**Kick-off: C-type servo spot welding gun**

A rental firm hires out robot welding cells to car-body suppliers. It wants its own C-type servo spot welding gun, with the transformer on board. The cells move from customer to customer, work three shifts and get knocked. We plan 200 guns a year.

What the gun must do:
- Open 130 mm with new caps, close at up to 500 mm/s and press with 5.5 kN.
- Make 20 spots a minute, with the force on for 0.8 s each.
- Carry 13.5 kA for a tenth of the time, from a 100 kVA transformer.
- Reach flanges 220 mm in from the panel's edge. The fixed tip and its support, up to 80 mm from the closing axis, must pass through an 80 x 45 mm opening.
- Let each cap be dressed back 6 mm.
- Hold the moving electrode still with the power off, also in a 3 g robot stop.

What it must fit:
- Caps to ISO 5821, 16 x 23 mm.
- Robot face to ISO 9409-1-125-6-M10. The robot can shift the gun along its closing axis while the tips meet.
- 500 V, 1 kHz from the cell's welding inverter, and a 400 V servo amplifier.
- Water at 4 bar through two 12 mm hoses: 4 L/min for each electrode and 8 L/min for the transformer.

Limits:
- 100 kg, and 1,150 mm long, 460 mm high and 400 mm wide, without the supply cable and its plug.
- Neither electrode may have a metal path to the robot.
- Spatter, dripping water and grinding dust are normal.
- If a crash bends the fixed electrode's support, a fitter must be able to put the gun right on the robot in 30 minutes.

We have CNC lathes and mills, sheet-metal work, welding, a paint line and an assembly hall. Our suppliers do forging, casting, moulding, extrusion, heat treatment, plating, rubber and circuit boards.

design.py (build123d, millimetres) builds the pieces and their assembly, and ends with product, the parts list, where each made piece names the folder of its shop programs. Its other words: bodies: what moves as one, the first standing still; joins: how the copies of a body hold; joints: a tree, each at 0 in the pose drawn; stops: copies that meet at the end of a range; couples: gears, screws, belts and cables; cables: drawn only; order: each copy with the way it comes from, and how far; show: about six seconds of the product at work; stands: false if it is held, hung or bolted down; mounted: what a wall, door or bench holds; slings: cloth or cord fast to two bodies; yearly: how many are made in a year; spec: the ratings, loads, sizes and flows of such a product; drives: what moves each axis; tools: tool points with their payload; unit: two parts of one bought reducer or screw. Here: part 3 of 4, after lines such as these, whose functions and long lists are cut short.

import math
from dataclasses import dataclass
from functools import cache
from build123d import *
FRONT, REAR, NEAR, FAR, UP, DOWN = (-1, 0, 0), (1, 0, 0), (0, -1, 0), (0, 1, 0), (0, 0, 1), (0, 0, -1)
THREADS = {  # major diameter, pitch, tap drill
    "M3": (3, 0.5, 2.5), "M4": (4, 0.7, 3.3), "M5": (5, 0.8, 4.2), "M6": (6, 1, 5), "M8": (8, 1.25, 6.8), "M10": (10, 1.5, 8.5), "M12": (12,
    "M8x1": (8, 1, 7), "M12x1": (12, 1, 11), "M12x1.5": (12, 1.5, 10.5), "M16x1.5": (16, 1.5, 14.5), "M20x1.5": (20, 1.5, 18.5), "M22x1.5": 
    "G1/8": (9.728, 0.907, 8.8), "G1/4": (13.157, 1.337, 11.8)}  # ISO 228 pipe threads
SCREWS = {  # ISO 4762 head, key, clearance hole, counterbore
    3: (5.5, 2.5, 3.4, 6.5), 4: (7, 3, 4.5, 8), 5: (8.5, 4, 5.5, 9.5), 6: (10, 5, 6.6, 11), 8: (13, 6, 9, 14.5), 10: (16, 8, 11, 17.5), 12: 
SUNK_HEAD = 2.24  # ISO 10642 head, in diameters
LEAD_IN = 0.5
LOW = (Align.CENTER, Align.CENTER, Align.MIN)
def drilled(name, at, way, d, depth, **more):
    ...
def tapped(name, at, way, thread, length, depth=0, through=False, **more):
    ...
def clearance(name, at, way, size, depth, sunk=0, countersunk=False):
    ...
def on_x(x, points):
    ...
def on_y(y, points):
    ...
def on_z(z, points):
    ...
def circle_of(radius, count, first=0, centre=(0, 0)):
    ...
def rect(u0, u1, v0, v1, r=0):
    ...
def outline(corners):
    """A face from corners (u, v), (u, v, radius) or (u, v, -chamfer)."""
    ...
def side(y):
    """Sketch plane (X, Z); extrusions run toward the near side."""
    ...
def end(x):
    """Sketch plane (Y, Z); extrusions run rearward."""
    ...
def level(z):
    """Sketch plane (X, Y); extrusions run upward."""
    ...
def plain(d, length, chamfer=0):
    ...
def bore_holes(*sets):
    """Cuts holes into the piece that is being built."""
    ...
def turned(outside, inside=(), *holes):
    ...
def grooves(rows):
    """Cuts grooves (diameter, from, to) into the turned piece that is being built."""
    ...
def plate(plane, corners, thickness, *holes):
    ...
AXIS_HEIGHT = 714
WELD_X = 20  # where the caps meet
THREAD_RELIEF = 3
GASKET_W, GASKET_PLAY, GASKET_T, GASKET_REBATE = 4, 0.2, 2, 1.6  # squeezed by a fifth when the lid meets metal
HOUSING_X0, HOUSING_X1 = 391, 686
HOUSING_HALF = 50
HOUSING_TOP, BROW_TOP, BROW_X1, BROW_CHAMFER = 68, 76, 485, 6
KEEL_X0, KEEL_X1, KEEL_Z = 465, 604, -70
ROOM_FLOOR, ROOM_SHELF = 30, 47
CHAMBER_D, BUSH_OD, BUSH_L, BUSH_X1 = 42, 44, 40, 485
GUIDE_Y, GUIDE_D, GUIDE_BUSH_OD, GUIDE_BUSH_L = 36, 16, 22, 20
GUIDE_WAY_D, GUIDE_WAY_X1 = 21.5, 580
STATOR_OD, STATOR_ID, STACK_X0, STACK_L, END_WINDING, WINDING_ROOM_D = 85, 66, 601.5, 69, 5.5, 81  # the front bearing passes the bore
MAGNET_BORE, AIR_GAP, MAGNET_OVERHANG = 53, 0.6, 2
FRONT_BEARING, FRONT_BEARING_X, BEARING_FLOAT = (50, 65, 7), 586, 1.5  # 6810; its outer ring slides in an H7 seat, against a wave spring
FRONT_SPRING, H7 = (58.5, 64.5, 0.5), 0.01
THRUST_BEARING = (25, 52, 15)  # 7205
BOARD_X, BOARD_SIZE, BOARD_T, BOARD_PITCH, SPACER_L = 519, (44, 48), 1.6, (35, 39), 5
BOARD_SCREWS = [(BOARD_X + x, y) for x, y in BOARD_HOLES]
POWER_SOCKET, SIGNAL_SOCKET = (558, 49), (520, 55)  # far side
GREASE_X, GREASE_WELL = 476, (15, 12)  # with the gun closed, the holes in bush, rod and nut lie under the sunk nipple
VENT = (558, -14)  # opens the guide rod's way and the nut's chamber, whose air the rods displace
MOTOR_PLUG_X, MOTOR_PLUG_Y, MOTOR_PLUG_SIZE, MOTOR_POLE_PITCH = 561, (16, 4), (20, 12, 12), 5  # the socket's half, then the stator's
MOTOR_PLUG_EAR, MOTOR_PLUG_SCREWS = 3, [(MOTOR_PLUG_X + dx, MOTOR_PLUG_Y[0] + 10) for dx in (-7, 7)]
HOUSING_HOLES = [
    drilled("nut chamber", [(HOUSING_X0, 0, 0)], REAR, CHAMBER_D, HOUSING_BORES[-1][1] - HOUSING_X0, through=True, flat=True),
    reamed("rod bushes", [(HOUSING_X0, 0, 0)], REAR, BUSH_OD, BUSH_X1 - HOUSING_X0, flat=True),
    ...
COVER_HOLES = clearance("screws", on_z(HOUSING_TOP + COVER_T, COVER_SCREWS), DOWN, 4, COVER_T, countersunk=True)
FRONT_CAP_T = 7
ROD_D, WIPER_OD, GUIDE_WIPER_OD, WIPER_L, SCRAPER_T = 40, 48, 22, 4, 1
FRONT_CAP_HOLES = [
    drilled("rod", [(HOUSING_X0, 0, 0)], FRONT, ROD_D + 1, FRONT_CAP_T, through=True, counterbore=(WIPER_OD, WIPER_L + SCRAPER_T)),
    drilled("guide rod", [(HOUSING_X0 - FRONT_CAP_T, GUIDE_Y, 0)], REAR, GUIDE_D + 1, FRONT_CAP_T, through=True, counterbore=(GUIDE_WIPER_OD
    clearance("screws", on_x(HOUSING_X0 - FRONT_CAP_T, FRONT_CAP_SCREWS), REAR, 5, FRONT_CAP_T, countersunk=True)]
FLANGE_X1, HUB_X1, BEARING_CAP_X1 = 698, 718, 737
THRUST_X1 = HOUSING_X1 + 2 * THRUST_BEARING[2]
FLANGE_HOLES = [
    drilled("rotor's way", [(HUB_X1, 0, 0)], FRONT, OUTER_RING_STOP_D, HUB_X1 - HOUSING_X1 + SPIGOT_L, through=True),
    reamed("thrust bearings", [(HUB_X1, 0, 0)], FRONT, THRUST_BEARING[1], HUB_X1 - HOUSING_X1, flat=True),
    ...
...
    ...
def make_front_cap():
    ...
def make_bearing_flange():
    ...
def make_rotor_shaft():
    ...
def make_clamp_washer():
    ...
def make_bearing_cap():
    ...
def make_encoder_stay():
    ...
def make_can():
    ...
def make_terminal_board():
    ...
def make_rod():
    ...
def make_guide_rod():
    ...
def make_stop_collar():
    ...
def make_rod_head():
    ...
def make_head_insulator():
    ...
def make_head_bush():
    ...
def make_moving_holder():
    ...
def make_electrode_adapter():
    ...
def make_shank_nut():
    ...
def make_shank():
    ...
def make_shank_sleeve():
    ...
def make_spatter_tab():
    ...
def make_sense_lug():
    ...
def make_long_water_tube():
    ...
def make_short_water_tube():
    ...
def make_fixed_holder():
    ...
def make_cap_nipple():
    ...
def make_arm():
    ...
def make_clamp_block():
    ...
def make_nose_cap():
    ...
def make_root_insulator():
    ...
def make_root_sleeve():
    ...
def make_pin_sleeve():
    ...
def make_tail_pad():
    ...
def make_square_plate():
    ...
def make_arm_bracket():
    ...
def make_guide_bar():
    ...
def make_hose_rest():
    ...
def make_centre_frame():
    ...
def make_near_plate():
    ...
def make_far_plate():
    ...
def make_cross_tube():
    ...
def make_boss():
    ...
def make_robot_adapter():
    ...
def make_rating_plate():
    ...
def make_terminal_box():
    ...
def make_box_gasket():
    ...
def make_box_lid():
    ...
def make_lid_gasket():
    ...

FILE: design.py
def make_bottom_plate():
    return plate(level(BOX_BOTTOM - BOTTOM_T), BOTTOM_PLATE, BOTTOM_T, *BOTTOM_PLATE_HOLES)


def make_keeper_bar():
    with BuildPart() as bar:
        with BuildSketch(side(-BOX_STEP_HALF)):
            add(outline(rect(*KEEPER_X, BOX_BOTTOM, KEEPER_TOP)))
            with Locations(BOX_SOCKET, BOX_VENT):
                Circle(KEEPER_NOTCH_R, mode=Mode.SUBTRACT)
        extrude(amount=KEEPER_T)
        bore_holes(KEEPER_HOLES)
    return bar.part


# ================================================================ made pieces: bus bars and water
def make_lower_conductor():
    return plate(side(LANE_FAR), LOWER_CONDUCTOR, LANE_FAR - LANE_NEAR, *LOWER_CONDUCTOR_HOLES)


def make_terminal_block():
    return plate(side(PLUS_PAD_Y[1]), TERMINAL_BLOCK, PLUS_PAD_Y[1] - LANE_NEAR, *TERMINAL_BLOCK_HOLES)


def make_ferrule():
    with BuildPart() as ferrule:
        add(turned(FERRULE_OUTSIDE, FERRULE_INSIDE))
        grooves(FERRULE_GROOVES)
    return ferrule.part


def make_return_conductor():
    with BuildPart() as conductor:
        with BuildSketch(side(RETURN_FAR)):
            add(outline(RETURN_CONDUCTOR))
        extrude(amount=RETURN_FAR - ROOT_HALF)
        with BuildSketch(end(RETURN_FOOT_X)):
            add(outline(rect(RETURN_FAR, RETURN_FOOT_FAR, *RETURN_FOOT_Z)))
        extrude(amount=PAD_X - RETURN_FOOT_X)
        bore_holes(*RETURN_CONDUCTOR_HOLES)
    return conductor.part


def make_manifold():
    return plate(end(MANIFOLD_X0), MANIFOLD, MANIFOLD_X1 - MANIFOLD_X0, *MANIFOLD_HOLES)


def make_shunt_clamp_bar():
    return plate(level(SHUNT_BOTTOM + SHUNT_T), CLAMP_BAR, CLAMP_BAR_T, CLAMP_BAR_HOLES)


def make_shunt_buffer():
    return plate(end(BUFFER_X0), BUFFER, KEEL_X0 - BUFFER_X0, BUFFER_HOLES)


def make_guard():
    t, r, foot = GUARD_T, GUARD_BEND_R, GUARD_FOOT_Z
    with BuildPart() as guard:
        with BuildSketch(side(GUARD_Y)):
            add(outline([(GUARD_X[0], foot + r), (GUARD_FOOT_X1, foot + r), *GUARD_SHIELD]))
        extrude(amount=t)
        with BuildSketch(end(GUARD_X[0])):
            add(outline([(GUARD_Y - t, foot + r + 1), (GUARD_Y - t, foot - t, r + t), (GUARD_FOOT_FAR, foot - t), (GUARD_FOOT_FAR, foot), (GUARD_Y, foot, r), (GUARD_Y, foot + r + 1)]))
        extrude(amount=GUARD_FOOT_X1 - GUARD_X[0])
        bore_holes(GUARD_HOLES)
    return guard.part


def make_guard_pad():
    return plate(level(GUARD_FOOT_Z), GUARD_PAD, INSULATOR_T, GUARD_PAD_HOLES)


# ================================================================ bought pieces
def ring(bore, outside, length, chamfer=0):
    return turned(plain(outside, length, chamfer), plain(bore, length))


def hexagon(across, z0, z1, mode=Mode.ADD):
    """Adds or cuts a hexagon in the piece that is being built."""
    with BuildSketch(level(z0)) as sketch:
        RegularPolygon(across / 2, 6, major_radius=False)
    extrude(sketch.sketch, amount=z1 - z0, mode=mode)


@cache
def make_screw(standard, d, length):
    head, key = SCREWS[d][:2]
    shank = [(d, -length, -min(0.6, d / 8))]
    sunk, button = SUNK_HEAD * d, 1.75 * d
    outside, key, top, socket = {"ISO4762": (shank + [(d, 0), (head, 0), (head, d, -d / 10)], key, d, 0.55 * d),
                                 "ISO10642": (shank + [(d, (d - sunk) / 2), (sunk, 0)], 0.6 * d, 0, 0.4 * d),
                                 "ISO7380": (shank + [(d, 0), (button, 0), (button, 0.1 * d), (0.9 * button, 0.3 * d), (0.55 * button, 0.55 * d)], 0.625 * d, 0.55 * d, 0.35 * d)}[standard]
    with BuildPart() as screw:
        add(turned(outside))
        hexagon(key, top - socket, top, Mode.SUBTRACT)
    return screw.part


def make_nut(bore, across, height):
    with BuildPart() as nut:
        add(ring(bore, across / math.cos(math.pi / 6), height, min(0.07 * across, height / 4)))
        hexagon(across, 0, height, Mode.INTERSECT)
    return nut.part


def make_dowel(d, length):
    return turned(plain(d, length, d / 10))


def make_diamond_pin(d, length):
    """Its lower half is relieved to two lands, which face along X."""
    lands, waist = (DIAMOND_LAND / 2, -DIAMOND_LAND / 2), DIAMOND_LAND / 2 + d / 2 * math.tan(math.radians(DIAMOND_FLANK))
    with BuildPart() as pin:
        add(turned([(DIAMOND_D, 0, -d / 10), (DIAMOND_D, length / 2), (d, length / 2), (d, length, -d / 10)]))
        with BuildSketch():
            Circle(d)
            add(outline([(0, waist), *[(d / 2, y) for y in lands], (0, -waist), *[(-d / 2, -y) for y in lands]]), mode=Mode.SUBTRACT)
        extrude(amount=length / 2, mode=Mode.SUBTRACT)
    return pin.part


def make_pull_dowel(d, length):
    return turned(plain(d, length, 1), (), tapped("puller", [(0, 0, length)], DOWN, "M8", 12))


def make_clamp_bolt():
    (head, height), shoulder, d = CLAMP_BOLT_HEAD, CLAMP_BOLT_SHOULDER, THREADS["M12"][0]
    with BuildPart() as bolt:
        add(turned([(d, -shoulder - CLAMP_BOLT_THREAD_L, -1), (d, -shoulder), (FITTED_D - 0.02, -shoulder, -LEAD_IN), (FITTED_D - 0.02, 0), (head, 0), (head, height, -1.2)]))
        hexagon(8, height - 6, height, Mode.SUBTRACT)
    return bolt.part


def make_guard_bush():
    (bore, d, length), (flange, t) = GUARD_BUSH, GUARD_BUSH_FLANGE
    return turned([(d, -length), (d, 0), (flange, 0), (flange, t)], [(bore, -length), (bore, t)])


def make_cable_lug():
    """Its palm lies on the terminal, and its barrel hangs behind it."""
    (x, _), top, (barrel, length) = TAB_SCREWS[0], PRIMARY_TAB_Z[1] + LUG_T, LUG_BARREL
    with BuildPart() as lug:
        add(plate(level(PRIMARY_TAB_Z[1]), rect(x - 8, LUG_BARREL_X + barrel / 2 + 0.5, -PRIMARY_TAB_W / 2, PRIMARY_TAB_W / 2, 5), LUG_T, drilled("screw", [(x, 0, top)], DOWN, 8.4, LUG_T, through=True)))
        with Locations((LUG_BARREL_X, 0, PRIMARY_TAB_Z[1] - length)):
            Cylinder(barrel / 2, length, align=LOW)
            Cylinder(PRIMARY_WIRE_D / 2 + 0.1, length - 8, align=LOW, mode=Mode.SUBTRACT)
    return lug.part


def make_plug(thread, key):
    (d, pitch, _), length = THREADS[thread], PLUG_L[thread]
    with BuildPart() as plug:
        add(turned([(d, -length, -0.6 * pitch), (d, 0, -0.6 * pitch)]))
        hexagon(key, -length / 2, 0, Mode.SUBTRACT)
    return plug.part


def make_o_ring(groove_d, bore_d):
    with BuildPart() as seal:
        Torus((groove_d + bore_d) / 4, O_RING_CORD / 2)
    return seal.part


def make_ring_terminal():
    """Its tongue steps up out of the spot face, and its barrel lies along +X."""
    (_, eye, t), barrel = RING_TERMINAL, SENSE_LEAD_D + 2
    with BuildPart() as terminal:
        add(ring(*RING_TERMINAL))
        add(plate(side(2), [(eye / 2 - 1, 0), (eye / 2 + 1.2, 0), (eye / 2 + 1.2, t), (eye, t), (eye, 2 * t), (eye / 2 + 0.2, 2 * t), (eye / 2 + 0.2, t), (eye / 2 - 1, t)], 4))
        with Locations(Plane((eye - 2, 0, t + barrel / 2), z_dir=REAR)):
            add(ring(SENSE_LEAD_D + 0.2, barrel, RING_TERMINAL_L - eye + 2))
    return terminal.part


def make_vent():
    with BuildPart() as vent:
        fitting_stud(SMALL_HOSE)
        add(turned([(11, 1), (11, 8, -2)]))
        bore_holes(drilled("air", [(0, 0, -STUD_L[SMALL_HOSE])], UP, 6, 10))
    return vent.part


def make_key(width, length):
    with BuildPart() as key:
        with BuildSketch(Plane.YZ):
            SlotOverall(length, width, rotation=90)
        extrude(amount=width)
    return key.part


def make_bearing_ring(size, outer):
    bore, outside, width = size
    race = bore + 0.32 * (outside - bore)
    return ring(race + 0.1, outside, width, 0.3) if outer else ring(bore, race, width)


def make_front_bearing_ring(outer):
    """The row of balls, which carries the sliding outer ring along, is drawn as a rib on the inner one"""
    bore, outside, width = FRONT_BEARING
    with BuildPart() as race:
        add(make_bearing_ring(FRONT_BEARING, outer))
        with Locations((0, 0, width / 2)):
            Torus((bore + outside) / 4 - 1, 1.8 + 0.03 * outer, mode=Mode.SUBTRACT if outer else Mode.ADD)
    return race.part


def make_lip_seal(bore, outside, length):
    mid = (bore + outside) / 2
    return turned(plain(outside, length), [(mid, 0), (mid, 0.4 * length), (bore, 0.15 * length), (bore, 0.4 * length), (bore + 1, length)])


def make_stator_stack():
    with BuildPart() as stack:
        add(ring(STATOR_ID, STATOR_OD, STACK_L))
        with PolarLocations(STATOR_ID / 2, 18):
            Box(2.4, 1.2, STACK_L, align=LOW, mode=Mode.SUBTRACT)
    return stack.part


def make_stator_windings():
    with BuildPart() as windings:
        with Locations((0, 0, -END_WINDING), (0, 0, STACK_L)):
            add(ring(STATOR_ID + 2.6, STATOR_OD - 6, END_WINDING, 1.5))
    return windings.part


def make_magnet_ring():
    with BuildPart() as magnets:
        add(ring(MAGNET_BORE, STATOR_ID - 2 * AIR_GAP, MAGNET_L))
        with PolarLocations(STATOR_ID / 2 - AIR_GAP, 20):
            Box(5, 0.5, MAGNET_L, align=LOW, mode=Mode.SUBTRACT)
    return magnets.part


def key_place(shaft_d, width, x):
    """A key of that width, sunk 0.6 of it in the shaft, its middle at x."""
    return Pos(shaft_d / 2 - 0.6 * width, 0, x)


def make_ball_screw():
    with BuildPart() as screw:
        add(turned([(d, x - SCREW_X0, *edge) for d, x, *edge in [(SCREW_D, SCREW_X0, -1), (SCREW_D, ROTOR_FLOOR_X), (JOURNAL_D, ROTOR_FLOOR_X), (JOURNAL_D, JOURNAL_X1, -LEAD_IN),
                                                                 (TAIL_D, JOURNAL_X1), (TAIL_D, SCREW_X1, -LEAD_IN)]], (), SCREW_END_HOLES))
        add(key_place(JOURNAL_D, KEY[0], KEY_X - SCREW_X0) * make_key(*KEY), mode=Mode.SUBTRACT)
        add(key_place(TAIL_D, BRAKE_KEY[0], BRAKE_KEY_X - SCREW_X0) * make_key(*BRAKE_KEY), mode=Mode.SUBTRACT)
    return screw.part


def make_ball_nut():
    with BuildPart() as nut:
        add(turned([(NUT_THREAD[0], 0, -1), (NUT_THREAD[0], NUT_NOSE_L), (NUT_D, NUT_NOSE_L), (NUT_D, NUT_NOSE_L + NUT_L, -LEAD_IN)], plain(SCREW_D + 0.1, NUT_NOSE_L + NUT_L)))
        grooves(NUT_GROOVES)
        bore_holes(*BALL_NUT_HOLES)
    return nut.part


def make_rod_bush():
    return turned(plain(BUSH_OD, BUSH_L, 0.4), plain(ROD_D, BUSH_L), drilled("grease", [(-BUSH_OD / 2, 0, BUSH_L - BUSH_X1 + GREASE_X)], REAR, 5, 4, through=True))


def make_wave_spring():
    """Three flat crests on each side, as it sits"""
    bore, outside, t = FRONT_SPRING
    with BuildPart() as spring:
        add(ring(bore, outside, BEARING_FLOAT))
        for z, turn in ((0, 0), (t, 60)):
            with Locations((0, 0, z)), PolarLocations(outside / 2, 3, turn):
                Box(16, 28, BEARING_FLOAT - t, align=LOW, mode=Mode.SUBTRACT)
    return spring.part


def make_damper():
    return turned(plain(GUIDE_WAY_D - 0.1, GUIDE_WAY_X1 - DAMPER_X, 2))


def make_lock_nut():
    with BuildPart() as nut:
        add(ring(JOURNAL_D, *LOCK_NUT, 0.5))
        with PolarLocations(LOCK_NUT[0] / 2, 4):
            Box(4, 4, LOCK_NUT[1], align=LOW, mode=Mode.SUBTRACT)
    return nut.part


def make_brake_body():
    coil = BRAKE_FLANGE + BRAKE_DISC + BRAKE_PLATE + BRAKE_GAP
    with BuildPart() as body:
        add(ring(BRAKE_HUB[0] + 1, BRAKE_OD, BRAKE_FLANGE))
        with Locations((0, 0, coil)):
            add(ring(BRAKE_HUB[0] + 1, BRAKE_OD, BRAKE_L - coil, 0.7))
        with Locations(*BRAKE_SCREWS):
            Cylinder(3.5, coil, align=LOW)
        bore_holes(drilled("screws", on_z(0, BRAKE_SCREWS), UP, 4.3, BRAKE_L, through=True))
    return body.part


def make_brake_plate():
    return turned(plain(BRAKE_OD - 1, BRAKE_PLATE), plain(BRAKE_HUB[0] + 1, BRAKE_PLATE), drilled("sleeves", on_z(0, BRAKE_SCREWS), UP, 7.2, BRAKE_PLATE, through=True))


def make_brake_disc():
    with BuildPart() as disc:
        add(turned([(BRAKE_PCD - 9, 0), (BRAKE_PCD - 9, BRAKE_DISC), (BRAKE_HUB[0], BRAKE_DISC), BRAKE_HUB], plain(TAIL_D, BRAKE_HUB[1])))
        Box(TAIL_D / 2 + 1.4, BRAKE_KEY[0], BRAKE_HUB[1], align=(Align.MIN, Align.CENTER, Align.MIN), mode=Mode.SUBTRACT)
    return disc.part


def make_encoder():
    with BuildPart() as encoder:
        add(turned([(ENCODER_SPIGOT[0], -ENCODER_SPIGOT[1], -0.3), (ENCODER_SPIGOT[0], 0), (ENCODER_D, 0), (ENCODER_D, ENCODER_L, -1)],
                   [(ENCODER_HUB_D + 0.4, -ENCODER_SPIGOT[1]), (ENCODER_HUB_D + 0.4, ENCODER_L - 2.5), (6.5, ENCODER_L - 2.5), (6.5, ENCODER_L)]))
        with BuildSketch():
            SlotCenterPoint((0, 0), ENCODER_SCREWS[0], 9)
            Circle(ENCODER_SPIGOT[0] / 2, mode=Mode.SUBTRACT)
        extrude(amount=ENCODER_EAR_T)
        bore_holes(ENCODER_HOLES)
    return encoder.part


def make_encoder_hub():
    seat = SCREW_X1 - STAY_X - STAY_T
    return turned(plain(ENCODER_HUB_D, seat + ENCODER_HUB_FLOOR, 0.3), [(TAIL_D + 0.01, 0), (TAIL_D + 0.01, seat), (3.4, seat), (3.4, seat + ENCODER_HUB_FLOOR)])


def motor_plug_half(y):
    """One half of the motor's plug, added to the piece that is being built; its three leads enter from above."""
    with Locations((MOTOR_PLUG_X, y, ROOM_FLOOR)):
        Box(*MOTOR_PLUG_SIZE, align=LOW)
    bore_holes(drilled("leads", [(MOTOR_PLUG_X + k * MOTOR_POLE_PITCH, y, ROOM_FLOOR + MOTOR_PLUG_SIZE[2]) for k in (-1, 0, 1)], DOWN, 3, 4, flat=True))


def motor_plug_key():
    """The off-centre nose by which the plug enters its header one way only."""
    return plate(side(MOTOR_PLUG_Y[0] - 3), rect(MOTOR_PLUG_X - 8, MOTOR_PLUG_X + 5, ROOM_FLOOR + 2, ROOM_FLOOR + 7), 4)


def make_motor_header():
    with BuildPart() as header:
        motor_plug_half(MOTOR_PLUG_Y[0])
        add(plate(level(ROOM_FLOOR), rect(MOTOR_PLUG_X - 10, MOTOR_PLUG_X + 10, MOTOR_PLUG_Y[0] + 4, MOTOR_PLUG_SCREWS[0][1] + 4), MOTOR_PLUG_EAR, MOTOR_PLUG_HOLES))
        add(motor_plug_key(), mode=Mode.SUBTRACT)
    return header.part


def make_motor_plug():
    with BuildPart() as plug:
        motor_plug_half(MOTOR_PLUG_Y[1])
        add(motor_plug_key())
    return plug.part


def make_cap():
    socket = [(0, CAP_L - CAP_TAPER_L - 4), (WATER_BORE, CAP_L - CAP_TAPER_L - 2), (WATER_BORE, CAP_L - CAP_TAPER_L), (CAP_TAPER_D - CAP_TAPER_L * TAPER, CAP_L - CAP_TAPER_L), (CAP_TAPER_D, CAP_L)]
    return turned([(CAP_FACE_D, 0), (CAP_D, 2.3, 3), (CAP_D, CAP_L, -0.3)], [(0, 0), *socket])


def shunt_lug(span, z0, screws):
    return plate(level(z0), rect(*span, LANE_NEAR, LANE_FAR), SHUNT_T, clearance("screws", on_z(z0, screws), UP, 8, SHUNT_T))


def screw_face(places, d):
    """Cuts the outline and socket of a flush screw head into the near face of the piece that is being built."""
    with BuildSketch(*[Plane(at, z_dir=FAR) for at in places]) as heads:
        Circle(d / 2 + 0.6)
        Circle(d / 2, mode=Mode.SUBTRACT)
        RegularPolygon(d / 4, 6, major_radius=False)
    extrude(heads.sketch, amount=3, mode=Mode.SUBTRACT)


def make_upper_shunt_lug():
    with BuildPart() as lug:
        add(shunt_lug(UPPER_LUG_X, SHUNT_TOP - SHUNT_T, UPPER_LUG_SCREWS))
        screw_face(on_y(LANE_NEAR, [LUG_SCREW]), 8)
    return lug.part


def make_lower_shunt_lug():
    return shunt_lug(LOWER_LUG_X, SHUNT_BOTTOM, LOWER_LUG_SCREWS)

def make_shunt_leaves():
    """Two hundred loose leaves of 0.1 mm, drawn as one band"""
    radius, t = (SHUNT_TOP - SHUNT_BOTTOM) / 2, SHUNT_T
    return plate(side(LANE_FAR), [
        (UPPER_LUG_X[1], SHUNT_TOP), (SHUNT_APEX_X, SHUNT_TOP, radius), (SHUNT_APEX_X, SHUNT_BOTTOM, radius), (LOWER_LUG_X[1], SHUNT_BOTTOM), (LOWER_LUG_X[1], SHUNT_BOTTOM + t),
        (SHUNT_APEX_X - t, SHUNT_BOTTOM + t, radius - t), (SHUNT_APEX_X - t, SHUNT_TOP - t, radius - t), (UPPER_LUG_X[1], SHUNT_TOP - t)], LANE_FAR - LANE_NEAR)


def fitting_stud(hose):
    """Thread and hexagon of a push-in fitting, added to the piece that is being built."""
    thread, across = FITTINGS[hose][:2]
    add(turned([(THREADS[thread][0], -STUD_L[hose], -0.6), (THREADS[thread][0], 0)]))
    hexagon(across, 0, 4.5)


def make_elbow(hose, height=0):
    """Push-in elbow whose hose leaves along +X; with a height, a square brass one."""
    _, _, body, usual, reach = FITTINGS[hose]
    axis = Plane((0, 0, height or usual), z_dir=REAR)
    with BuildPart() as elbow:
        fitting_stud(hose)
        with Locations((0, 0, 4.5)):
            if height:
                Box(body + 4, body + 4, height + 5, align=LOW)
            else:
                add(turned([(body, 0), (body, usual + body / 2 - 4, 4)]))
        if height > 2 * usual:  # the screw that holds its swivel
            add(turned([(10, height + 9), (10, height + 17, -0.8)]))
            hexagon(5, height + 13, height + 17, Mode.SUBTRACT)
        with Locations(axis):
            add(turned([(body - 0.5, 0), (body - 0.5, reach - 3, -0.6), (hose + 2, reach - 3), (hose + 2, reach - 2), (hose + 4, reach - 2), (hose + 4, reach)]))
        bore_holes(drilled("stud", [(0, 0, -STUD_L[hose])], UP, hose - 3, STUD_L[hose] + (height or usual)),
                   drilled("hose", [(reach, 0, height or usual)], FRONT, hose - 3, reach, counterbore=(hose + 0.2, reach - 8)))
    return elbow.part


def make_straight_fitting(hose):
    length, body = STRAIGHT_L, FITTINGS[hose][1] - 0.5
    with BuildPart() as fitting:
        fitting_stud(hose)
        add(turned([(body, 1), (body, length - 3, -LEAD_IN), (hose + 2, length - 3), (hose + 2, length - 2), (hose + 4, length - 2), (hose + 4, length)]))
        bore_holes(drilled("hose", [(0, 0, length)], DOWN, hose - 3, length + STUD_L[hose], through=True, counterbore=(hose + 0.2, length - 2)))
    return fitting.part


def make_union():
    d, length = UNION
    return turned([(d - 2, 0), (d - 2, 3), (d, 3, -LEAD_IN), (d, length - 3, -LEAD_IN), (d - 2, length - 3), (d - 2, length)],
                  [(bore, z) for bore, *span in ((BIG_HOSE + 0.2, 0, 18), (BIG_HOSE - 3, 18, length - 18), (BIG_HOSE + 0.2, length - 18, length)) for z in span])


def make_twin_clamp(seat):
    off, height, screw = TWIN_CLAMPS[seat]
    with BuildPart() as clamp:
        with BuildSketch(end(-8)):
            half = off + seat / 2 + 3.5
            add(outline([(-half, 0), (half, 0), (half, height, 3), (-half, height, 3)]))
            with Locations((-off, 0), (off, 0)):
                SlotCenterToCenter(seat, seat, rotation=90, mode=Mode.SUBTRACT)
        extrude(amount=16)
        bore_holes(clearance("screw", [(0, 0, height)], DOWN, screw, height))
    return clamp.part


def make_socket(thread, flange, barrel, length, pins):
    """Round screw-in socket; its thread points to -Z."""
    with BuildPart() as socket:
        add(turned([(THREADS[thread][0], -SOCKET_THREAD_L, -0.8), (THREADS[thread][0], 0), (flange, 0), (flange, 4, -LEAD_IN), (barrel, 4), (barrel, length, -LEAD_IN)]))
        if pins:
            bore_holes(drilled("mouth", [(0, 0, length)], DOWN, barrel - 3, length / 2, flat=True))
            with Locations(*on_z(length / 2, circle_of(barrel / 4, pins))):
                Cylinder(barrel / 24, length / 3, align=LOW)
            with Locations((barrel / 2 - 1.5, 0, length / 2)):  # key
                Box(1.6, 1.5, length / 2 - 1, align=LOW)
    return socket.part


def make_gland():
    with BuildPart() as gland:
        add(make_socket("M16x1.5", 19, 18, 20, 0))
        hexagon(19, 9, 16)
        bore_holes(drilled("leads", on_z(20, [(-2.5, 0), (2.5, 0)]), DOWN, SENSE_LEAD_D + 0.2, 20 + SOCKET_THREAD_L, through=True))
    return gland.part


def make_grease_nipple():
    with BuildPart() as nipple:
        add(turned([(6, -5.5, -LEAD_IN), (6, 0), (4.5, 0), (4.5, 6.5), (6.5, 7.5), (6.5, 10.5, -1.5)]))
        hexagon(7, 0, 3)
    return nipple.part


# ---------------------------------------------------------------- transformer, as sold
def transformer_section(x0, x1, inset=0):
    return plate(end(x0), rect(inset - FRAME_HALF, FRAME_HALF - inset, TRANSFORMER_BOTTOM + inset, FRAME_BOTTOM, 4), x1 - x0)


def make_rectifier_housing():
    with BuildPart() as housing:
        add(transformer_section(KEEL_X0, RECTIFIER_X))
        with BuildSketch(end(PAD_X1 - 8)):
            add(outline(rect(-61, 61, -278, -172, 6)))
        extrude(amount=RECTIFIER_X, mode=Mode.SUBTRACT)
        with BuildSketch(end(KEEL_X0)):
            for y in (PLUS_PAD_Y, MINUS_PAD_Y):
                add(outline(rect(y[0] - 1, y[1] + 1, PAD_Z[0] - 1, PAD_Z[1] + 1)))
        extrude(amount=PAD_X1 - KEEL_X0, mode=Mode.SUBTRACT)
        with Locations(Plane((KEEL_X0, -40, -271), z_dir=FRONT)):  # clamp bolt of the diode stack
            add(turned([(21, 0), (21, 15, -2)]))
        bore_holes(drilled("water outlet", on_x(KEEL_X0, [FERRULE]), REAR, 7, 12, through=True, counterbore=(FERRULE_SPIGOT[0], FERRULE_SPIGOT[1] + 0.5)))
    return housing.part


def make_front_end_frame():
    with BuildPart() as frame:
        add(transformer_section(RECTIFIER_X, CASE_X0))
        with BuildSketch(end(RECTIFIER_X)):
            add(outline(rect(-54, 54, -276, -182, 6)))
        extrude(amount=CASE_X0 - RECTIFIER_X, mode=Mode.SUBTRACT)
        chamfer(frame.faces().sort_by(Axis.X)[0].outer_wire().edges(), 0.6)
        screw_face(on_y(-FRAME_HALF, END_FRAME_SCREWS), 10)
        with Locations(Plane((*DRAIN, TRANSFORMER_BOTTOM), z_dir=DOWN)):  # drain plug
            add(turned([(14, 0), (14, 3, -LEAD_IN)]))
        bore_holes(*END_FRAME_HOLES, END_FRAME_PINS)
    return frame.part


def make_transformer_case():
    with BuildPart() as case:
        add(transformer_section(CASE_X0, CASE_X1, 1))
        for x0, top in ((CASE_X0, COIL_HEIGHT / 2 + 1), (CORE_X[0] - 3, CORE_HEIGHT + BAND_T)):
            with BuildSketch(end(x0)):
                add(outline(rect(-CORE_HALF - BAND_T, CORE_HALF + BAND_T, TRANSFORMER_Z - CORE_HEIGHT - BAND_T, TRANSFORMER_Z + top, 6)))
            extrude(amount=CASE_X1 - x0, mode=Mode.SUBTRACT)
        bore_holes(CASE_HOLES)
    return case.part


def make_rear_end_frame():
    with BuildPart() as frame:
        add(transformer_section(CASE_X1, BOX_X0))
        bore_holes(REAR_FRAME_HOLES)
    return frame.part


def make_terminal_plate():
    with BuildPart() as board:
        add(plate(end(BOX_X0), rect(2 - BOX_ROOM_HALF, BOX_ROOM_HALF - 2, PRIMARY_TAB_Z[0] - 8, PRIMARY_TAB_Z[1] + 8, 3), PRIMARY_TAB[0] - BOX_X0))
        add(make_terminal(BOX_X0), mode=Mode.SUBTRACT)
    return board.part


def make_terminal(x0):
    """The live ones stand on the terminal plate; the earth terminal passes through it and stands on the end frame."""
    return plate(level(PRIMARY_TAB_Z[0]), rect(x0, PRIMARY_TAB[1], -PRIMARY_TAB_W / 2, PRIMARY_TAB_W / 2), PRIMARY_TAB_Z[1] - PRIMARY_TAB_Z[0], TAB_HOLES)


def make_core():
    """Two cut strip cores, one above the other."""
    with BuildPart() as core:
        with BuildSketch(end(CORE_X[0])):
            with Locations((0, TRANSFORMER_Z - CORE_HEIGHT / 2), (0, TRANSFORMER_Z + CORE_HEIGHT / 2)):
                RectangleRounded(2 * CORE_HALF, CORE_HEIGHT, CORE_T + 2)
                RectangleRounded(2 * (CORE_HALF - CORE_T), CORE_HEIGHT - 2 * CORE_T, 2, mode=Mode.SUBTRACT)
        extrude(amount=CORE_X[1] - CORE_X[0])
    return core.part


def make_core_bands():
    with BuildPart() as bands:
        with BuildSketch(end(CORE_X[0] + 15), end(CORE_X[1] - 15 - BAND_W)):
            with Locations((0, TRANSFORMER_Z)):
                RectangleRounded(2 * (CORE_HALF + BAND_T), 2 * (CORE_HEIGHT + BAND_T), CORE_T + 2 + BAND_T)
                RectangleRounded(2 * CORE_HALF, 2 * CORE_HEIGHT, CORE_T + 2, mode=Mode.SUBTRACT)
        extrude(amount=BAND_W)
    return bands.part


def make_diodes():
    with BuildPart() as diodes:
        with Locations(*[Plane((DIODE_X, -26, TRANSFORMER_Z + side * (DIODE_D / 2 + 1)), z_dir=REAR) for side in (-1, 1)]):
            add(turned(plain(DIODE_D, RECTIFIER_X + 3 - DIODE_X, LEAD_IN)))
    return diodes.part


def pancake(thickness, grown=0):
    with BuildPart() as coil:
        with BuildSketch(side(0)):
            with Locations((sum(COIL_X) / 2, TRANSFORMER_Z)):
                RectangleRounded(COIL_X[1] - COIL_X[0], COIL_HEIGHT + 2 * grown, COIL_WIDTH + 3)
                RectangleRounded(COIL_X[1] - COIL_X[0] - 2 * COIL_WIDTH, COIL_HEIGHT - 2 * (COIL_WIDTH + grown), 3, mode=Mode.SUBTRACT)
        extrude(amount=-thickness)
    return coil.part


def make_primary():
    with BuildPart() as primary:
        with Locations(*[(0, y, 0) for y in PRIMARY_Y]):
            add(pancake(PRIMARY_T))
    return primary.part


def make_secondary():
    with BuildPart() as secondary:
        with Locations(*[(0, y + PRIMARY_T + BARRIER_T, 0) for y in PRIMARY_Y[:-1]]):
            add(pancake(SECONDARY_T))
        with BuildSketch(end(CASE_X0)):  # the bar that joins the plates
            with Locations(*[(y + PRIMARY_T + BARRIER_T + SECONDARY_T / 2, TRANSFORMER_Z) for y in PRIMARY_Y[:-1]]):
                Rectangle(SECONDARY_T, 24)
        extrude(amount=COIL_X[0] - CASE_X0)
        with BuildSketch(end(RECTIFIER_X + 3)):
            add(outline(rect(-50, 50, TRANSFORMER_Z - 40, TRANSFORMER_Z + 40, 4)))
        extrude(amount=CASE_X0 - RECTIFIER_X - 3)
    return secondary.part


def make_barriers():
    with BuildPart() as barriers:
        with Locations(*[(0, y + shift, 0) for y in PRIMARY_Y for shift in (-BARRIER_T, PRIMARY_T)]):
            add(pancake(BARRIER_T, 1))
    return barriers.part


def make_plus_terminal():
    with BuildPart() as terminal:
        add(plate(end(PAD_X), rect(*PLUS_PAD_Y, *PAD_Z), PAD_X1 - PAD_X, PLUS_HOLES))
        add(plate(end(PAD_X1), rect(-52, 0, TRANSFORMER_Z - 41, TRANSFORMER_Z + 41, 3), DIODE_X - PAD_X1))  # chill block
    return terminal.part


def make_minus_terminal():
    with BuildPart() as terminal:
        add(plate(end(PAD_X), rect(*MINUS_PAD_Y, *PAD_Z), PAD_X1 - PAD_X, MINUS_HOLES))
        add(plate(end(PAD_X1), rect(MINUS_PAD_Y[0], 50, *PAD_Z), RECTIFIER_X + 3 - PAD_X1))  # centre tap
    return terminal.part


# ---------------------------------------------------------------- primary connector and cable, hanging down their own Z
def make_receptacle():
    return turned([(RECEPTACLE_D, -BOTTOM_T - 10, -1), (RECEPTACLE_D, 0), (50, 0), (50, 4), (46, 4), (46, 24, -LEAD_IN)])


def make_primary_plug():
    with BuildPart() as plug:
        add(turned([(58, 1, -1), (58, 29, -1.5), (52, 29), (52, 55), (56, 57), (56, 77, -2), (44, 77), (44, 110, -2.5)],
                   [(51, 1), (51, 4.5), (46, 4.5), (46, 24), (0, 24), (0, 110)]))
        for across, z0, z1 in ((50, 57, 77), (39, 80, 110)):  # spanner flats
            with BuildSketch(level(z0)):
                Circle(40)
                RegularPolygon(across / 2, 6, major_radius=False, mode=Mode.SUBTRACT)
            extrude(amount=z1 - z0, mode=Mode.SUBTRACT)
    return plug.part


def cable_lean():
    """The frame of the cable's lower end, from its bend on."""
    return Pos(0, 0, CABLE_Z0 - CABLE_BEND_Z) * Rot(0, -CABLE_LEAN, 0)


def make_primary_cable():
    with BuildPart() as cable:
        add(turned([(CABLE_D + 3, 0), (CABLE_D + 3, 40, -1), (CABLE_D, 40), (CABLE_D, CABLE_Z0 - CABLE_BEND_Z + 1, -0.8)]))
        add(cable_lean() * turned([(CABLE_D - 0.2, -1, -LEAD_IN), (CABLE_D - 0.2, 100), (CABLE_D + 3, 130), (CABLE_D + 3, CABLE_END_L, -2)]))
    return cable.part


def make_cable_clamp():
    with BuildPart() as clamp:
        with BuildSketch():
            Circle(CABLE_D / 2 + 6)
            add(outline(rect(-32, 0, -9, 9, 3)))
            Circle(CABLE_D / 2, mode=Mode.SUBTRACT)
            Rectangle(40, 2, align=(Align.MAX, Align.CENTER), mode=Mode.SUBTRACT)
        extrude(amount=11, both=True)
        with Locations(Plane((-25, 0, 0), z_dir=FAR)):  # its screw
            add(turned([(6, -9), (6, 9), (10, 9), (10, 14, -0.8)]))
    return clamp.part


def make_cable_end():
    length = (AXIS_HEIGHT + CABLE_BEND_Z - CABLE_END_D / 2 * math.sin(math.radians(CABLE_LEAN))) / math.cos(math.radians(CABLE_LEAN)) - CABLE_END_L
    return turned(plain(CABLE_END_D, length))


# ================================================================ places
GUN = Pos(0, 0, AXIS_HEIGHT)


def along(x, y=0, z=0):
    """Lays a turned piece along the gun, its front end at x; its own +X points down."""
    return GUN * Pos(x, y, z) * Rot(0, 90, 0)


def facing(at, way, aim=None, frame=GUN):
    return frame * Plane(at, x_dir=aim, z_dir=way).location


def named(sets, name):
    return next(holes for holes in sets if holes.name == name)


def entering(points, way, frame=GUN):
    """Screws and fittings that go in that way."""
    return [facing(at, -Vector(way), frame=frame) for at in points]


def seats(*sets, frame=GUN):
    """Screws and plugs in their holes; countersunk heads lie a little under the face."""
    return [place for holes in sets for place in entering(
        [Vector(at) + Vector(holes.way) * (holes.counterbore[1] if holes.counterbore else 0.1 if holes.countersink else 0) for at in holes.at], holes.way, frame)]


def sunk_in(depth, *sets):
    """Plugs so deep in holes that meet their face aslant."""
    return [place * Pos(0, 0, -depth) for place in seats(*sets)]


def slope(degrees):
    return Vector(math.cos(math.radians(degrees)), 0, math.sin(math.radians(degrees)))


BRAKE_DISC_X = BEARING_CAP_X1 + BRAKE_FLANGE + BRAKE_GAP / 2  # the brake is released
BOARD_Z = ROOM_FLOOR + SPACER_L
WASHER, LUG_WASHER, TIE_WASHER, M8_NUT, M12_NUT, M40_NUT = (8.4, 16, 1.6), (8.4, 15, 1.6), (13, 24, 2.5), (8, 13, 6.8), (12, 18, 10.8), (RECEPTACLE_D, 46, 6)
EARTH_WASHER = (8.4, 15, 0.8)  # DIN 6798 serrated lock washer, drawn pressed flat and without its teeth
HOLDER_WASHER, BUS_WASHER, BIG_WASHER = (6.4, 14, 1.5), (10.5, 23, 2.5), (13, 29, 3)  # DIN 6796 conical spring washers, drawn pressed flat
CLAMP_BOLT_Y = -NOSE_HALF - CLAMP_BLOCK_T - CLAMP_WASHER[2]
PLATE_FACE = FRAME_HALF + PLATE_T
ADAPTER_PLACE = GUN * Pos(BOSS[0], PLATE_FACE - ADAPTER_PILOT[1], BOSS[1]) * robot_face()
RECEPTACLE_PLACE = facing((CABLE_X, 0, BOX_BOTTOM - BOTTOM_T), DOWN, REAR)
CABLE_PLACE = facing((CABLE_X, 0, CABLE_Z0), DOWN, REAR)
FERRULE_PLACE = along((BLOCK_STEP_X + KEEL_X0 - FERRULE_L) / 2, *FERRULE)
DOWEL_PLACE, DIAMOND_PLACE = (GUN * Pos(*at, FRAME_BOTTOM - length / 2) for at, length in zip(TRANSFORMER_PINS, (TRANSFORMER_PIN[1], DIAMOND_L)))
SIDE_HOLES = side_plate_holes(-1) + side_plate_holes(1)
SMALL_ELBOW_PLACES = [*[facing(at, flank(1).z_dir, flank(1).from_local_coords((-slope(aim).X, slope(aim).Z)) - flank(1).origin) for at, aim in zip(on_flank(1, POST_PORTS), POST_ELBOW_AIMS)],
                      facing((MANIFOLD_X1, *TO_MOVING), REAR, NEAR), facing(on_y(FRAME_HALF, [TRANSFORMER_INLET])[0], FAR, FRONT), facing(FROM_MOVING, FAR, REAR),
                      *[facing(Vector(named(ARM_HOLES, f"port {k + 1}").at[0]) + Vector(NEAR) * PORT_SEAT[1], FAR, slope(aim)) for k, aim in enumerate(ARM_ELBOW_AIMS)]]
MAIN_ELBOW_PLACES = [facing(at, UP, REAR) * Rot(0, 0, aim) for at, aim in zip(named(MANIFOLD_HOLES, "galleries").at, MAIN_ELBOW_AIMS)]
UNIONS = [(MAINS_CLAMP[0] - UNION[1] / 2, PLATE_FACE + UNION[0] / 2, MAINS_CLAMP[1] + k * TWIN_CLAMPS[UNION[0]][0]) for k in (-1, 1)]
BUS_JOINTS = {"Plus screw": entering(on_x(LEG_X0, PLUS_SCREWS), REAR), "Minus screw": entering(on_x(RETURN_FOOT_X, MINUS_SCREWS), REAR), "Tail screw": seats(named(RETURN_CONDUCTOR_HOLES, "arm"))}
ON_BUS_WASHERS = {name: [place * Pos(0, 0, BUS_WASHER[2]) for place in places] for name, places in BUS_JOINTS.items()}
TALL_ELBOW, SHORT_ELBOW = (facing((*port, LEG_BOTTOM), DOWN, FAR) for port in (LEG_PORT, BLOCK_PORT))
PLACES = {
    "Rod bush": [along(HOUSING_X0 + LEAD_IN), along(BUSH_X1 - BUSH_L)],
    "Thrust bearing outer ring": [along(HOUSING_X1), along(HOUSING_X1 + THRUST_BEARING[2])],
    "Thrust bearing inner ring": [along(HOUSING_X1), along(HOUSING_X1 + THRUST_BEARING[2])],
    "Board spacer": [GUN * Pos(at) for at in on_z(ROOM_FLOOR, BOARD_SCREWS)],
    "Head bush": [along(HEAD_X1 - HEAD_BUSH_SHANK, *at) for at in HOLDER_SCREWS],
    "Holder washer": [along(HEAD_X1 + HEAD_CUP_FLOOR, *at) for at in HOLDER_SCREWS],
    "Adapter dowel": [ADAPTER_PLACE * Pos(at) for at in on_z(ADAPTER_PILOT[1] - 12, ADAPTER_PINS)],
    "Electrode cap": [along(WELD_X), facing((WELD_X, 0, 0), FRONT)],
    "Root insulator": [GUN * Pos(0, ROOT_HALF, 0), GUN * Pos(0, -PAD_Y, 0)],
    "Root sleeve": [facing(at, FAR) for at in on_y(-ROOT_SLEEVE_L / 2, ROOT_SCREWS)],
    "Lead clamp": [facing(at, FAR, REAR) for at in on_y(PLATE_FACE, LEAD_CLAMPS)],
    "Primary terminal": [GUN * Pos(0, y, 0) for _, y in LIVE_TABS],
    "Cable lug": [GUN * Pos(0, y, 0) for _, y in LIVE_TABS],
    "Lug washer": entering(on_z(PRIMARY_TAB_Z[1] + LUG_T, LIVE_TABS), DOWN),
    "Earth lock washer": entering(on_z(PRIMARY_TAB_Z[1] + LUG_T, EARTH_TAB), DOWN),
    "Bus washer": [place for places in BUS_JOINTS.values() for place in places],
    "Guard bush": entering(on_z(GUARD_FOOT_Z - GUARD_T, GUARD_SCREWS), UP),
    "Hose rest nut": [facing(at, FAR) for at in on_y(BRACKET_FAR + REST_T, REST_SCREWS)],
    "Shunt washer": entering(on_z(SHUNT_TOP - SHUNT_T, UPPER_LUG_SCREWS) + on_z(BAR_BOTTOM, LOWER_LUG_SCREWS), UP),
    "Ferrule O-ring": [FERRULE_PLACE * Pos(0, 0, (z0 + z1) / 2) for _, z0, z1 in FERRULE_GROOVES],
    "Housing plug": seats(named(HOUSING_HOLES, "spare cable entry"), named(HOUSING_HOLES, "stator bonding port")),
    "Fine plug": seats(named(MOVING_HOLDER_HOLES, "foot gallery"), named(MOVING_HOLDER_HOLES, "riser"), named(POST_WATER_HOLES, "return link")),
    "Water plug": [*seats(named(MOVING_HOLDER_HOLES, "cross gallery")), *sunk_in(WAY_PLUG_SUNK, SUPPLY_WAY[0], RETURN_WAY[0]),
                   *seats(named(POST_WATER_HOLES, "upper plug"), named(POST_WATER_HOLES, "lower plug"), named(TERMINAL_BLOCK_HOLES, "cross way"), named(TERMINAL_BLOCK_HOLES, "drain")),
                   *sunk_in(GALLERY_PLUG_SUNK, *[gallery[0] for gallery in ARM_GALLERIES])],
    "Gallery plug": seats(named(LOWER_CONDUCTOR_HOLES, "gallery")),
    "Large elbow": [facing(at, NEAR, slope(aim)) for at, aim in zip(on_y(LANE_NEAR, [UPPER_ELBOW, LOWER_ELBOW]), (UPPER_ELBOW_AIM, LOWER_ELBOW_AIM))] + MAIN_ELBOW_PLACES,
    "Small elbow": SMALL_ELBOW_PLACES,
    "Small fitting": entering([(RETURN_X, HOLDER_FAR, 0)], NEAR) + entering(on_x(MANIFOLD_X1, [TO_TRANSFORMER, FROM_TRANSFORMER]), FRONT) + seats(named(MANIFOLD_HOLES, "front ports")),
    "Main fitting": [along(*at) for at in UNIONS]}
FASTENERS = {  # standard, size, length, places
    "Front cap screw": ("ISO10642", 5, 16, seats(named(FRONT_CAP_HOLES, "screws"))),
    "Cover screw": ("ISO10642", 4, 12, seats(COVER_HOLES)),
    "Board screw": ("ISO4762", 3, 12, entering(on_z(BOARD_Z + BOARD_T, BOARD_SCREWS), DOWN)),
    "Flange screw": ("ISO4762", 6, 20, seats(named(FLANGE_HOLES, "housing"))),
    "Bearing cap screw": ("ISO4762", 5, 25, seats(BEARING_CAP_HOLES[0], frame=along(THRUST_X1))),
    "Brake screw": ("ISO4762", 4, 50, seats(named(STAY_HOLES, "brake screws"), frame=along(STAY_X0))),
    "Encoder screw": ("ISO4762", 3, 6, seats(ENCODER_HOLES, frame=along(STAY_X + STAY_T))),
    "Can screw": ("ISO4762", 5, 110, seats(*CAN_HOLES)),
    "Housing earth screw": ("ISO4762", 8, 12, seats(named(HOUSING_HOLES, "earth screw"))),
    "Hub screw": ("ISO4762", 3, 8, entering([(SCREW_X1 + ENCODER_HUB_FLOOR, 0, 0)], FRONT)),
    "Motor plug screw": ("ISO4762", 3, 8, seats(MOTOR_PLUG_HOLES)),
    "Shield screw": ("ISO7380", 4, 6, seats(named(FLANGE_HOLES, "shield screw"))),
    "Collar screw": ("ISO10642", 8, 20, seats(COLLAR_HOLES, frame=along(COLLAR_X, GUIDE_Y))),
    "Rod screw": ("ISO10642", 10, 30, seats(named(HEAD_HOLES, "rod screw"))),
    "Guide rod screw": ("ISO10642", 8, 25, seats(named(HEAD_HOLES, "guide rod screw"))),
    "Holder screw": ("ISO7380", 6, 30, entering(on_x(HEAD_X1 + HEAD_CUP_FLOOR + HOLDER_WASHER[2], HOLDER_SCREWS), FRONT)),  # at 5 N m, 40 MPa on the cups' floors
    "Sense lug screw": ("ISO4762", 4, 6, entering([(SENSE_LUG_X, SENSE_SCREW_Y, HEX_AF / 2 + SENSE_LUG_T)], DOWN)),
    "Upper shunt screw": ("ISO4762", 8, 35, entering(on_z(SHUNT_TOP - SHUNT_T - WASHER[2], UPPER_LUG_SCREWS), UP)),
    "Lower shunt screw": ("ISO4762", 8, 55, entering(on_z(BAR_BOTTOM - WASHER[2], LOWER_LUG_SCREWS), UP)),

    "Guard screw": ("ISO4762", 4, 20, entering(on_z(GUARD_FOOT_Z - GUARD_T - GUARD_BUSH_FLANGE[1], GUARD_SCREWS), UP)),
    "Block screw": ("ISO4762", 4, 10, seats(named(CLAMP_BLOCK_HOLES, "screw"))),
    "Gauge screw": ("ISO7380", 6, 10, seats(named(ARM_HOLES, "tip gauge"))),
    "Nose screw": ("ISO4762", 10, 25, seats(NOSE_CAP_HOLES)),
    "Hose clamp screw": ("ISO4762", 6, 30, entering(on_y(PLATE_FACE + TWIN_CLAMPS[UNION[0]][1], [MAINS_CLAMP]), NEAR)),
    "Lead clamp screw": ("ISO4762", 4, 12, entering(on_y(PLATE_FACE + TWIN_CLAMPS[LEAD_SEAT][1], LEAD_CLAMPS), NEAR)),
    "Pick-off screw": ("ISO7380", 8, 12, entering(on_z(ARM_BOTTOM, [PICK_OFF]), UP)),
    "Root screw": ("ISO4762", 8, 55, seats(SQUARE_PLATE_HOLES[0])),
    "Tail screw": ("ISO4762", 10, 35, ON_BUS_WASHERS["Tail screw"]),
    "Tie screw": ("ISO4762", 10, 80, seats(named(BRACKET_HOLES, "keel screws"))),
    "Hose rest screw": ("ISO4762", 8, 25, seats(named(BRACKET_HOLES, "hose rest"))),
    "Keel screw": ("ISO4762", 10, 30, seats(named(FRAME_HOLES, "keel, near"), named(FRAME_HOLES, "keel, far"))),
    "Transformer screw": ("ISO4762", 10, 30, seats(named(FRAME_HOLES, "transformer"))),
    "Plate screw": ("ISO4762", 10, 25, seats(*[holes for holes in SIDE_HOLES if holes.name == "frame"])),
    "Small plate screw": ("ISO4762", 6, 20, seats(*[holes for holes in SIDE_HOLES if holes.name == "frame, small screws"])),
    "Box side screw": ("ISO4762", 5, 20, seats(*[holes for holes in SIDE_HOLES if holes.name == "terminal box"])),
    "Adapter screw": ("ISO4762", 8, 25, seats(named(SIDE_HOLES, "adapter"))),
    "Tie bolt": ("ISO4762", 12, 160, [ADAPTER_PLACE * Pos(0, 0, ADAPTER_FLOOR + TIE_WASHER[2])]),
    "Lug screw": ("ISO4762", 8, 16, entering(on_z(PRIMARY_TAB_Z[1] + LUG_T + LUG_WASHER[2], LIVE_TABS), DOWN)),
    "Earth screw": ("ISO4762", 8, 16, entering(on_z(PRIMARY_TAB_Z[1] + LUG_T + EARTH_WASHER[2], EARTH_TAB), DOWN)),
    "Lid screw": ("ISO4762", 5, 16, seats(LID_HOLES)),
    "Box screw": ("ISO4762", 8, 65, seats(named(BOX_HOLES, "transformer"))),
    "Box earth screw": ("ISO4762", 8, 10, seats(named(BOX_HOLES, "earth screw"))),
    "Bottom screw": ("ISO10642", 5, 16, seats(named(BOTTOM_PLATE_HOLES, "box"))),
    "Keeper screw": ("ISO10642", 4, 12, seats(named(BOTTOM_PLATE_HOLES, "keeper bar"))),
    "Plus screw": ("ISO4762", 10, 80, ON_BUS_WASHERS["Plus screw"]),
    "Minus screw": ("ISO4762", 10, 40, ON_BUS_WASHERS["Minus screw"]),
    "Manifold screw": ("ISO4762", 6, 20, seats(named(MANIFOLD_HOLES, "screws"))),
    "Buffer screw": ("ISO4762", 5, 25, seats(BUFFER_HOLES))}
PLACES |= {name: row[-1] for name, row in FASTENERS.items()}


def screws(name):
    return [place * make_screw(*FASTENERS[name][:3]) for place in PLACES[name]]


def placed(name, piece):
    return [place * piece for place in PLACES[name]]


if __name__ == "__main__":
    assembly = Compound(children=[
        GUN * make_housing(),  # Housing-1
        GUN * make_top_cover(),  # Top cover-1
        GUN * Pos(0, 0, HOUSING_TOP - GASKET_REBATE) * make_cover_gasket(),  # Cover gasket-1
        GUN * make_front_cap(),  # Front cap-1
        GUN * make_bearing_flange(),  # Bearing flange-1
        along(THRUST_X1) * make_bearing_cap(),  # Bearing cap-1
        along(STAY_X0) * make_encoder_stay(),  # Encoder stay-1
        GUN * make_can(),  # Motor can-1
        GUN * Pos(BOARD_X, 0, BOARD_Z) * make_terminal_board(),  # Terminal board-1
        *placed("Board spacer", ring(3.2, 6, SPACER_L)),  # Board spacer
        *placed("Rod bush", make_rod_bush()),  # Rod bush
        along(HOUSING_X0, GUIDE_Y) * ring(GUIDE_D, GUIDE_BUSH_OD, GUIDE_BUSH_L, 0.3),  # Guide bush-1
        along(HOUSING_X0 - WIPER_L - SCRAPER_T) * ring(ROD_D, WIPER_OD, SCRAPER_T),  # Spatter scraper-1
        along(HOUSING_X0 - WIPER_L) * make_lip_seal(ROD_D - ROD_PLAY, WIPER_OD, WIPER_L),  # Rod wiper-1
        along(HOUSING_X0 - FRONT_CAP_T, GUIDE_Y) * make_lip_seal(GUIDE_D - ROD_PLAY, GUIDE_WIPER_OD, WIPER_L),  # Guide wiper-1
        along(DAMPER_X, GUIDE_Y) * make_damper(),  # Damper-1
        along(FRONT_BEARING_X - BEARING_FLOAT) * make_wave_spring(),  # Bearing spring-1
        GUN * make_motor_header(),  # Motor header-1
        GUN * make_motor_plug(),  # Motor plug-1
        along(STACK_X0) * make_stator_stack(),  # Stator-1
        along(STACK_X0) * make_stator_windings(),  # Stator windings-1
        along(FRONT_BEARING_X) * make_front_bearing_ring(True),  # Front bearing outer ring-1
        *placed("Thrust bearing outer ring", make_bearing_ring(THRUST_BEARING, True)),  # Thrust bearing outer ring
        along(LIP_SEAL_X) * make_lip_seal(*LIP_SEAL),  # Lip seal-1
        along(BEARING_CAP_X1) * make_brake_body(),  # Brake body-1
        along(BRAKE_DISC_X + BRAKE_DISC + BRAKE_GAP / 2) * make_brake_plate(),  # Brake armature-1
        along(STAY_X + STAY_T) * make_encoder(),  # Encoder-1
        *placed("Housing plug", make_plug("M16x1.5", 8)),  # Housing plug
        facing(on_y(HOUSING_HALF, [POWER_SOCKET])[0], FAR) * make_socket("M20x1.5", 27, 23, 26, 6),  # Power socket-1
        facing(on_y(HOUSING_HALF, [SIGNAL_SOCKET])[0], FAR) * make_socket("M16x1.5", 21, 17, 22, 8),  # Signal socket-1
        facing((GREASE_X, 0, BROW_TOP - GREASE_WELL[1]), UP) * make_grease_nipple(),  # Grease nipple-1
        facing(on_y(HOUSING_HALF, [VENT])[0], FAR) * make_vent(),  # Actuator vent-1

        along(ROTOR_X0) * make_rotor_shaft(),  # Rotor shaft-1
        along(MAGNET_X0) * make_magnet_ring(),  # Magnet ring-1
        along(FRONT_BEARING_X) * make_front_bearing_ring(False),  # Front bearing inner ring-1
        *placed("Thrust bearing inner ring", make_bearing_ring(THRUST_BEARING, False)),  # Thrust bearing inner ring
        along(SCREW_X0) * make_ball_screw(),  # Ball screw-1
        along(0) * key_place(JOURNAL_D, KEY[0], KEY_X) * make_key(*KEY),  # Rotor key-1
        along(THRUST_X1) * make_clamp_washer(),  # Clamp washer-1
        along(THRUST_X1 + CLAMP_WASHER_T) * make_lock_nut(),  # Lock nut-1
        along(0) * key_place(TAIL_D, BRAKE_KEY[0], BRAKE_KEY_X) * make_key(*BRAKE_KEY),  # Brake key-1
        along(BRAKE_DISC_X) * make_brake_disc(),  # Brake disc-1
        along(STAY_X + STAY_T) * make_encoder_hub(),  # Encoder hub-1

        along(NUT_X0) * make_ball_nut(),  # Ball nut-1
        along(ROD_X0) * make_rod(),  # Rod-1
        along(ROD_X0, GUIDE_Y) * make_guide_rod(),  # Guide rod-1
        along(COLLAR_X, GUIDE_Y) * make_stop_collar(),  # Stop collar-1
        GUN * make_rod_head(),  # Rod head-1
        along(ROD_X0 - 5, *HEAD_PIN) * make_dowel(HEAD_PIN_D, 12),  # Head dowel-1
        *placed("Head bush", make_head_bush()),  # Head bush
        *placed("Holder washer", ring(*HOLDER_WASHER)),  # Holder washer
        GUN * make_head_insulator(),  # Head insulator-1
        GUN * make_moving_holder(),  # Moving holder-1
        along(ADAPTER_X0) * make_electrode_adapter(),  # Electrode adapter-1
        along(HOLDER_X0 + SEAL_LEAD_L + THREAD_RELIEF / 2) * make_o_ring(ADAPTER_RELIEF_D, ADAPTER_SEAL_D),  # Adapter O-ring-1
        GUN * make_spatter_tab(),  # Spatter tab-1
        along(ADAPTER_X0) * make_shank_nut(),  # Shank nut-1
        GUN * make_sense_lug(),  # Sense lug-1
        along(SHANK_X0) * make_shank(),  # Shank-1
        along(SLEEVE_X) * make_shank_sleeve(),  # Shank sleeve-1
        along(MOVING_TUBE_X[0]) * make_long_water_tube(),  # Long water tube-1
        *placed("Electrode cap", make_cap()),  # Electrode cap

        GUN * make_fixed_holder(),  # Fixed holder-1
        along(NIPPLE_X0) * make_cap_nipple(),  # Cap nipple-1
        along(FIXED_TUBE_X[0]) * make_short_water_tube(),  # Short water tube-1
        GUN * make_arm(),  # Arm-1
        GUN * make_clamp_block(),  # Clamp block-1
        facing(on_y(CLAMP_BOLT_Y, [CLAMP_BOLT])[0], NEAR) * make_clamp_bolt(),  # Clamp bolt-1
        facing(on_y(HOLDER_PIN_FLOOR + LEAD_IN, [HOLDER_PIN])[0], FAR) * make_pull_dowel(FITTED_D, HOLDER_PIN_L),  # Holder dowel-1
        facing(on_y(CLAMP_BOLT_Y, [CLAMP_BOLT])[0], FAR) * ring(*CLAMP_WASHER, 1),  # Clamp bolt washer-1
        facing(on_y(NOSE_HALF, [CLAMP_BOLT])[0], FAR) * ring(*BIG_WASHER),  # Clamp nut washer-1
        facing(on_y(NOSE_HALF + BIG_WASHER[2], [CLAMP_BOLT])[0], FAR, REAR) * make_nut(*M12_NUT),  # Clamp nut-1
        GUN * make_nose_cap(),  # Nose cap-1
        facing(on_z(ARM_BOTTOM + RING_TERMINAL[2], [PICK_OFF])[0], DOWN, FAR) * make_ring_terminal(),  # Pick-off terminal-1
        *placed("Root insulator", make_root_insulator()),  # Root insulator
        *placed("Root sleeve", make_root_sleeve()),  # Root sleeve
        facing(on_y(-ROOT_SLEEVE_L / 2, [ROOT_PIN])[0], FAR) * make_pin_sleeve(),  # Pin sleeve-1
        facing(on_y(BRACKET_FAR, [ROOT_PIN])[0], NEAR) * make_pull_dowel(ROOT_PIN_D, ROOT_PIN_L),  # Root dowel-1
        GUN * make_square_plate(),  # Square plate-1
        GUN * make_tail_pad(),  # Tail pad-1
        GUN * make_arm_bracket(),  # Arm bracket-1
        along(KEEL_X0 - 13, *BRACKET_PIN) * make_dowel(10, 24),  # Bracket dowel-1
        along(GUIDE_BAR_X0, *GUIDE_BAR) * make_guide_bar(),  # Guide bar-1
        GUN * make_hose_rest(),  # Hose rest-1
        *placed("Hose rest nut", make_nut(*M8_NUT)),  # Hose rest nut

        GUN * make_centre_frame(),  # Centre frame-1
        GUN * make_near_plate(),  # Near side plate-1
        GUN * make_far_plate(),  # Far side plate-1
        facing(on_y(-CROSS_TUBE_L / 2, [BOSS])[0], FAR) * make_cross_tube(),  # Cross tube-1
        facing(on_y(-PLATE_FACE - BOSS_T, [BOSS])[0], FAR) * make_boss(),  # Boss-1
        ADAPTER_PLACE * make_robot_adapter(),  # Robot adapter-1
        *placed("Adapter dowel", make_dowel(10, 24)),  # Adapter dowel
        ADAPTER_PLACE * Pos(0, 0, ADAPTER_FLOOR) * ring(*TIE_WASHER),  # Tie washer-1
        DOWEL_PLACE * make_dowel(*TRANSFORMER_PIN),  # Transformer dowel-1
        DIAMOND_PLACE * make_diamond_pin(TRANSFORMER_PIN[0], DIAMOND_L),  # Transformer diamond pin-1
        facing(on_y(PLATE_FACE, [MAINS_CLAMP])[0], FAR, REAR) * make_twin_clamp(UNION[0]),  # Hose clamp-1
        *placed("Lead clamp", make_twin_clamp(LEAD_SEAT)),  # Lead clamp
        facing(on_y(-PLATE_FACE, [RATING_PLATE_AT])[0], NEAR, slope(RATING_PLATE_TURN)) * make_rating_plate(),  # Rating plate-1

        GUN * make_rectifier_housing(),  # Rectifier housing-1
        GUN * make_front_end_frame(),  # Front end frame-1
        GUN * make_transformer_case(),  # Transformer case-1
        GUN * make_rear_end_frame(),  # Rear end frame-1
        GUN * make_core(),  # Core-1
        GUN * make_core_bands(),  # Core bands-1
        GUN * make_primary(),  # Primary winding-1
        GUN * make_secondary(),  # Secondary winding-1
        GUN * make_barriers(),  # Coil barriers-1
        GUN * make_diodes(),  # Diodes-1
        GUN * make_plus_terminal(),  # Plus terminal-1
        GUN * make_minus_terminal(),  # Minus terminal-1
        GUN * make_terminal_plate(),  # Terminal plate-1
        *placed("Primary terminal", make_terminal(PRIMARY_TAB[0])),  # Primary terminal
        GUN * make_terminal(BOX_X0),  # Earth terminal-1
        *placed("Cable lug", make_cable_lug()),  # Cable lug
        *placed("Lug washer", ring(*LUG_WASHER)),  # Lug washer
        GUN * make_cable_lug(),  # Earth lug-1
        *placed("Earth lock washer", ring(*EARTH_WASHER)),  # Earth lock washer
        GUN * make_terminal_box(),  # Terminal box-1
        GUN * Pos(0, 0, BOX_TOP - GASKET_REBATE) * make_lid_gasket(),  # Lid gasket-1
        GUN * make_box_lid(),  # Box lid-1
        GUN * Pos(0, 0, BOX_BOTTOM + GASKET_REBATE - GASKET_T) * make_box_gasket(),  # Box gasket-1
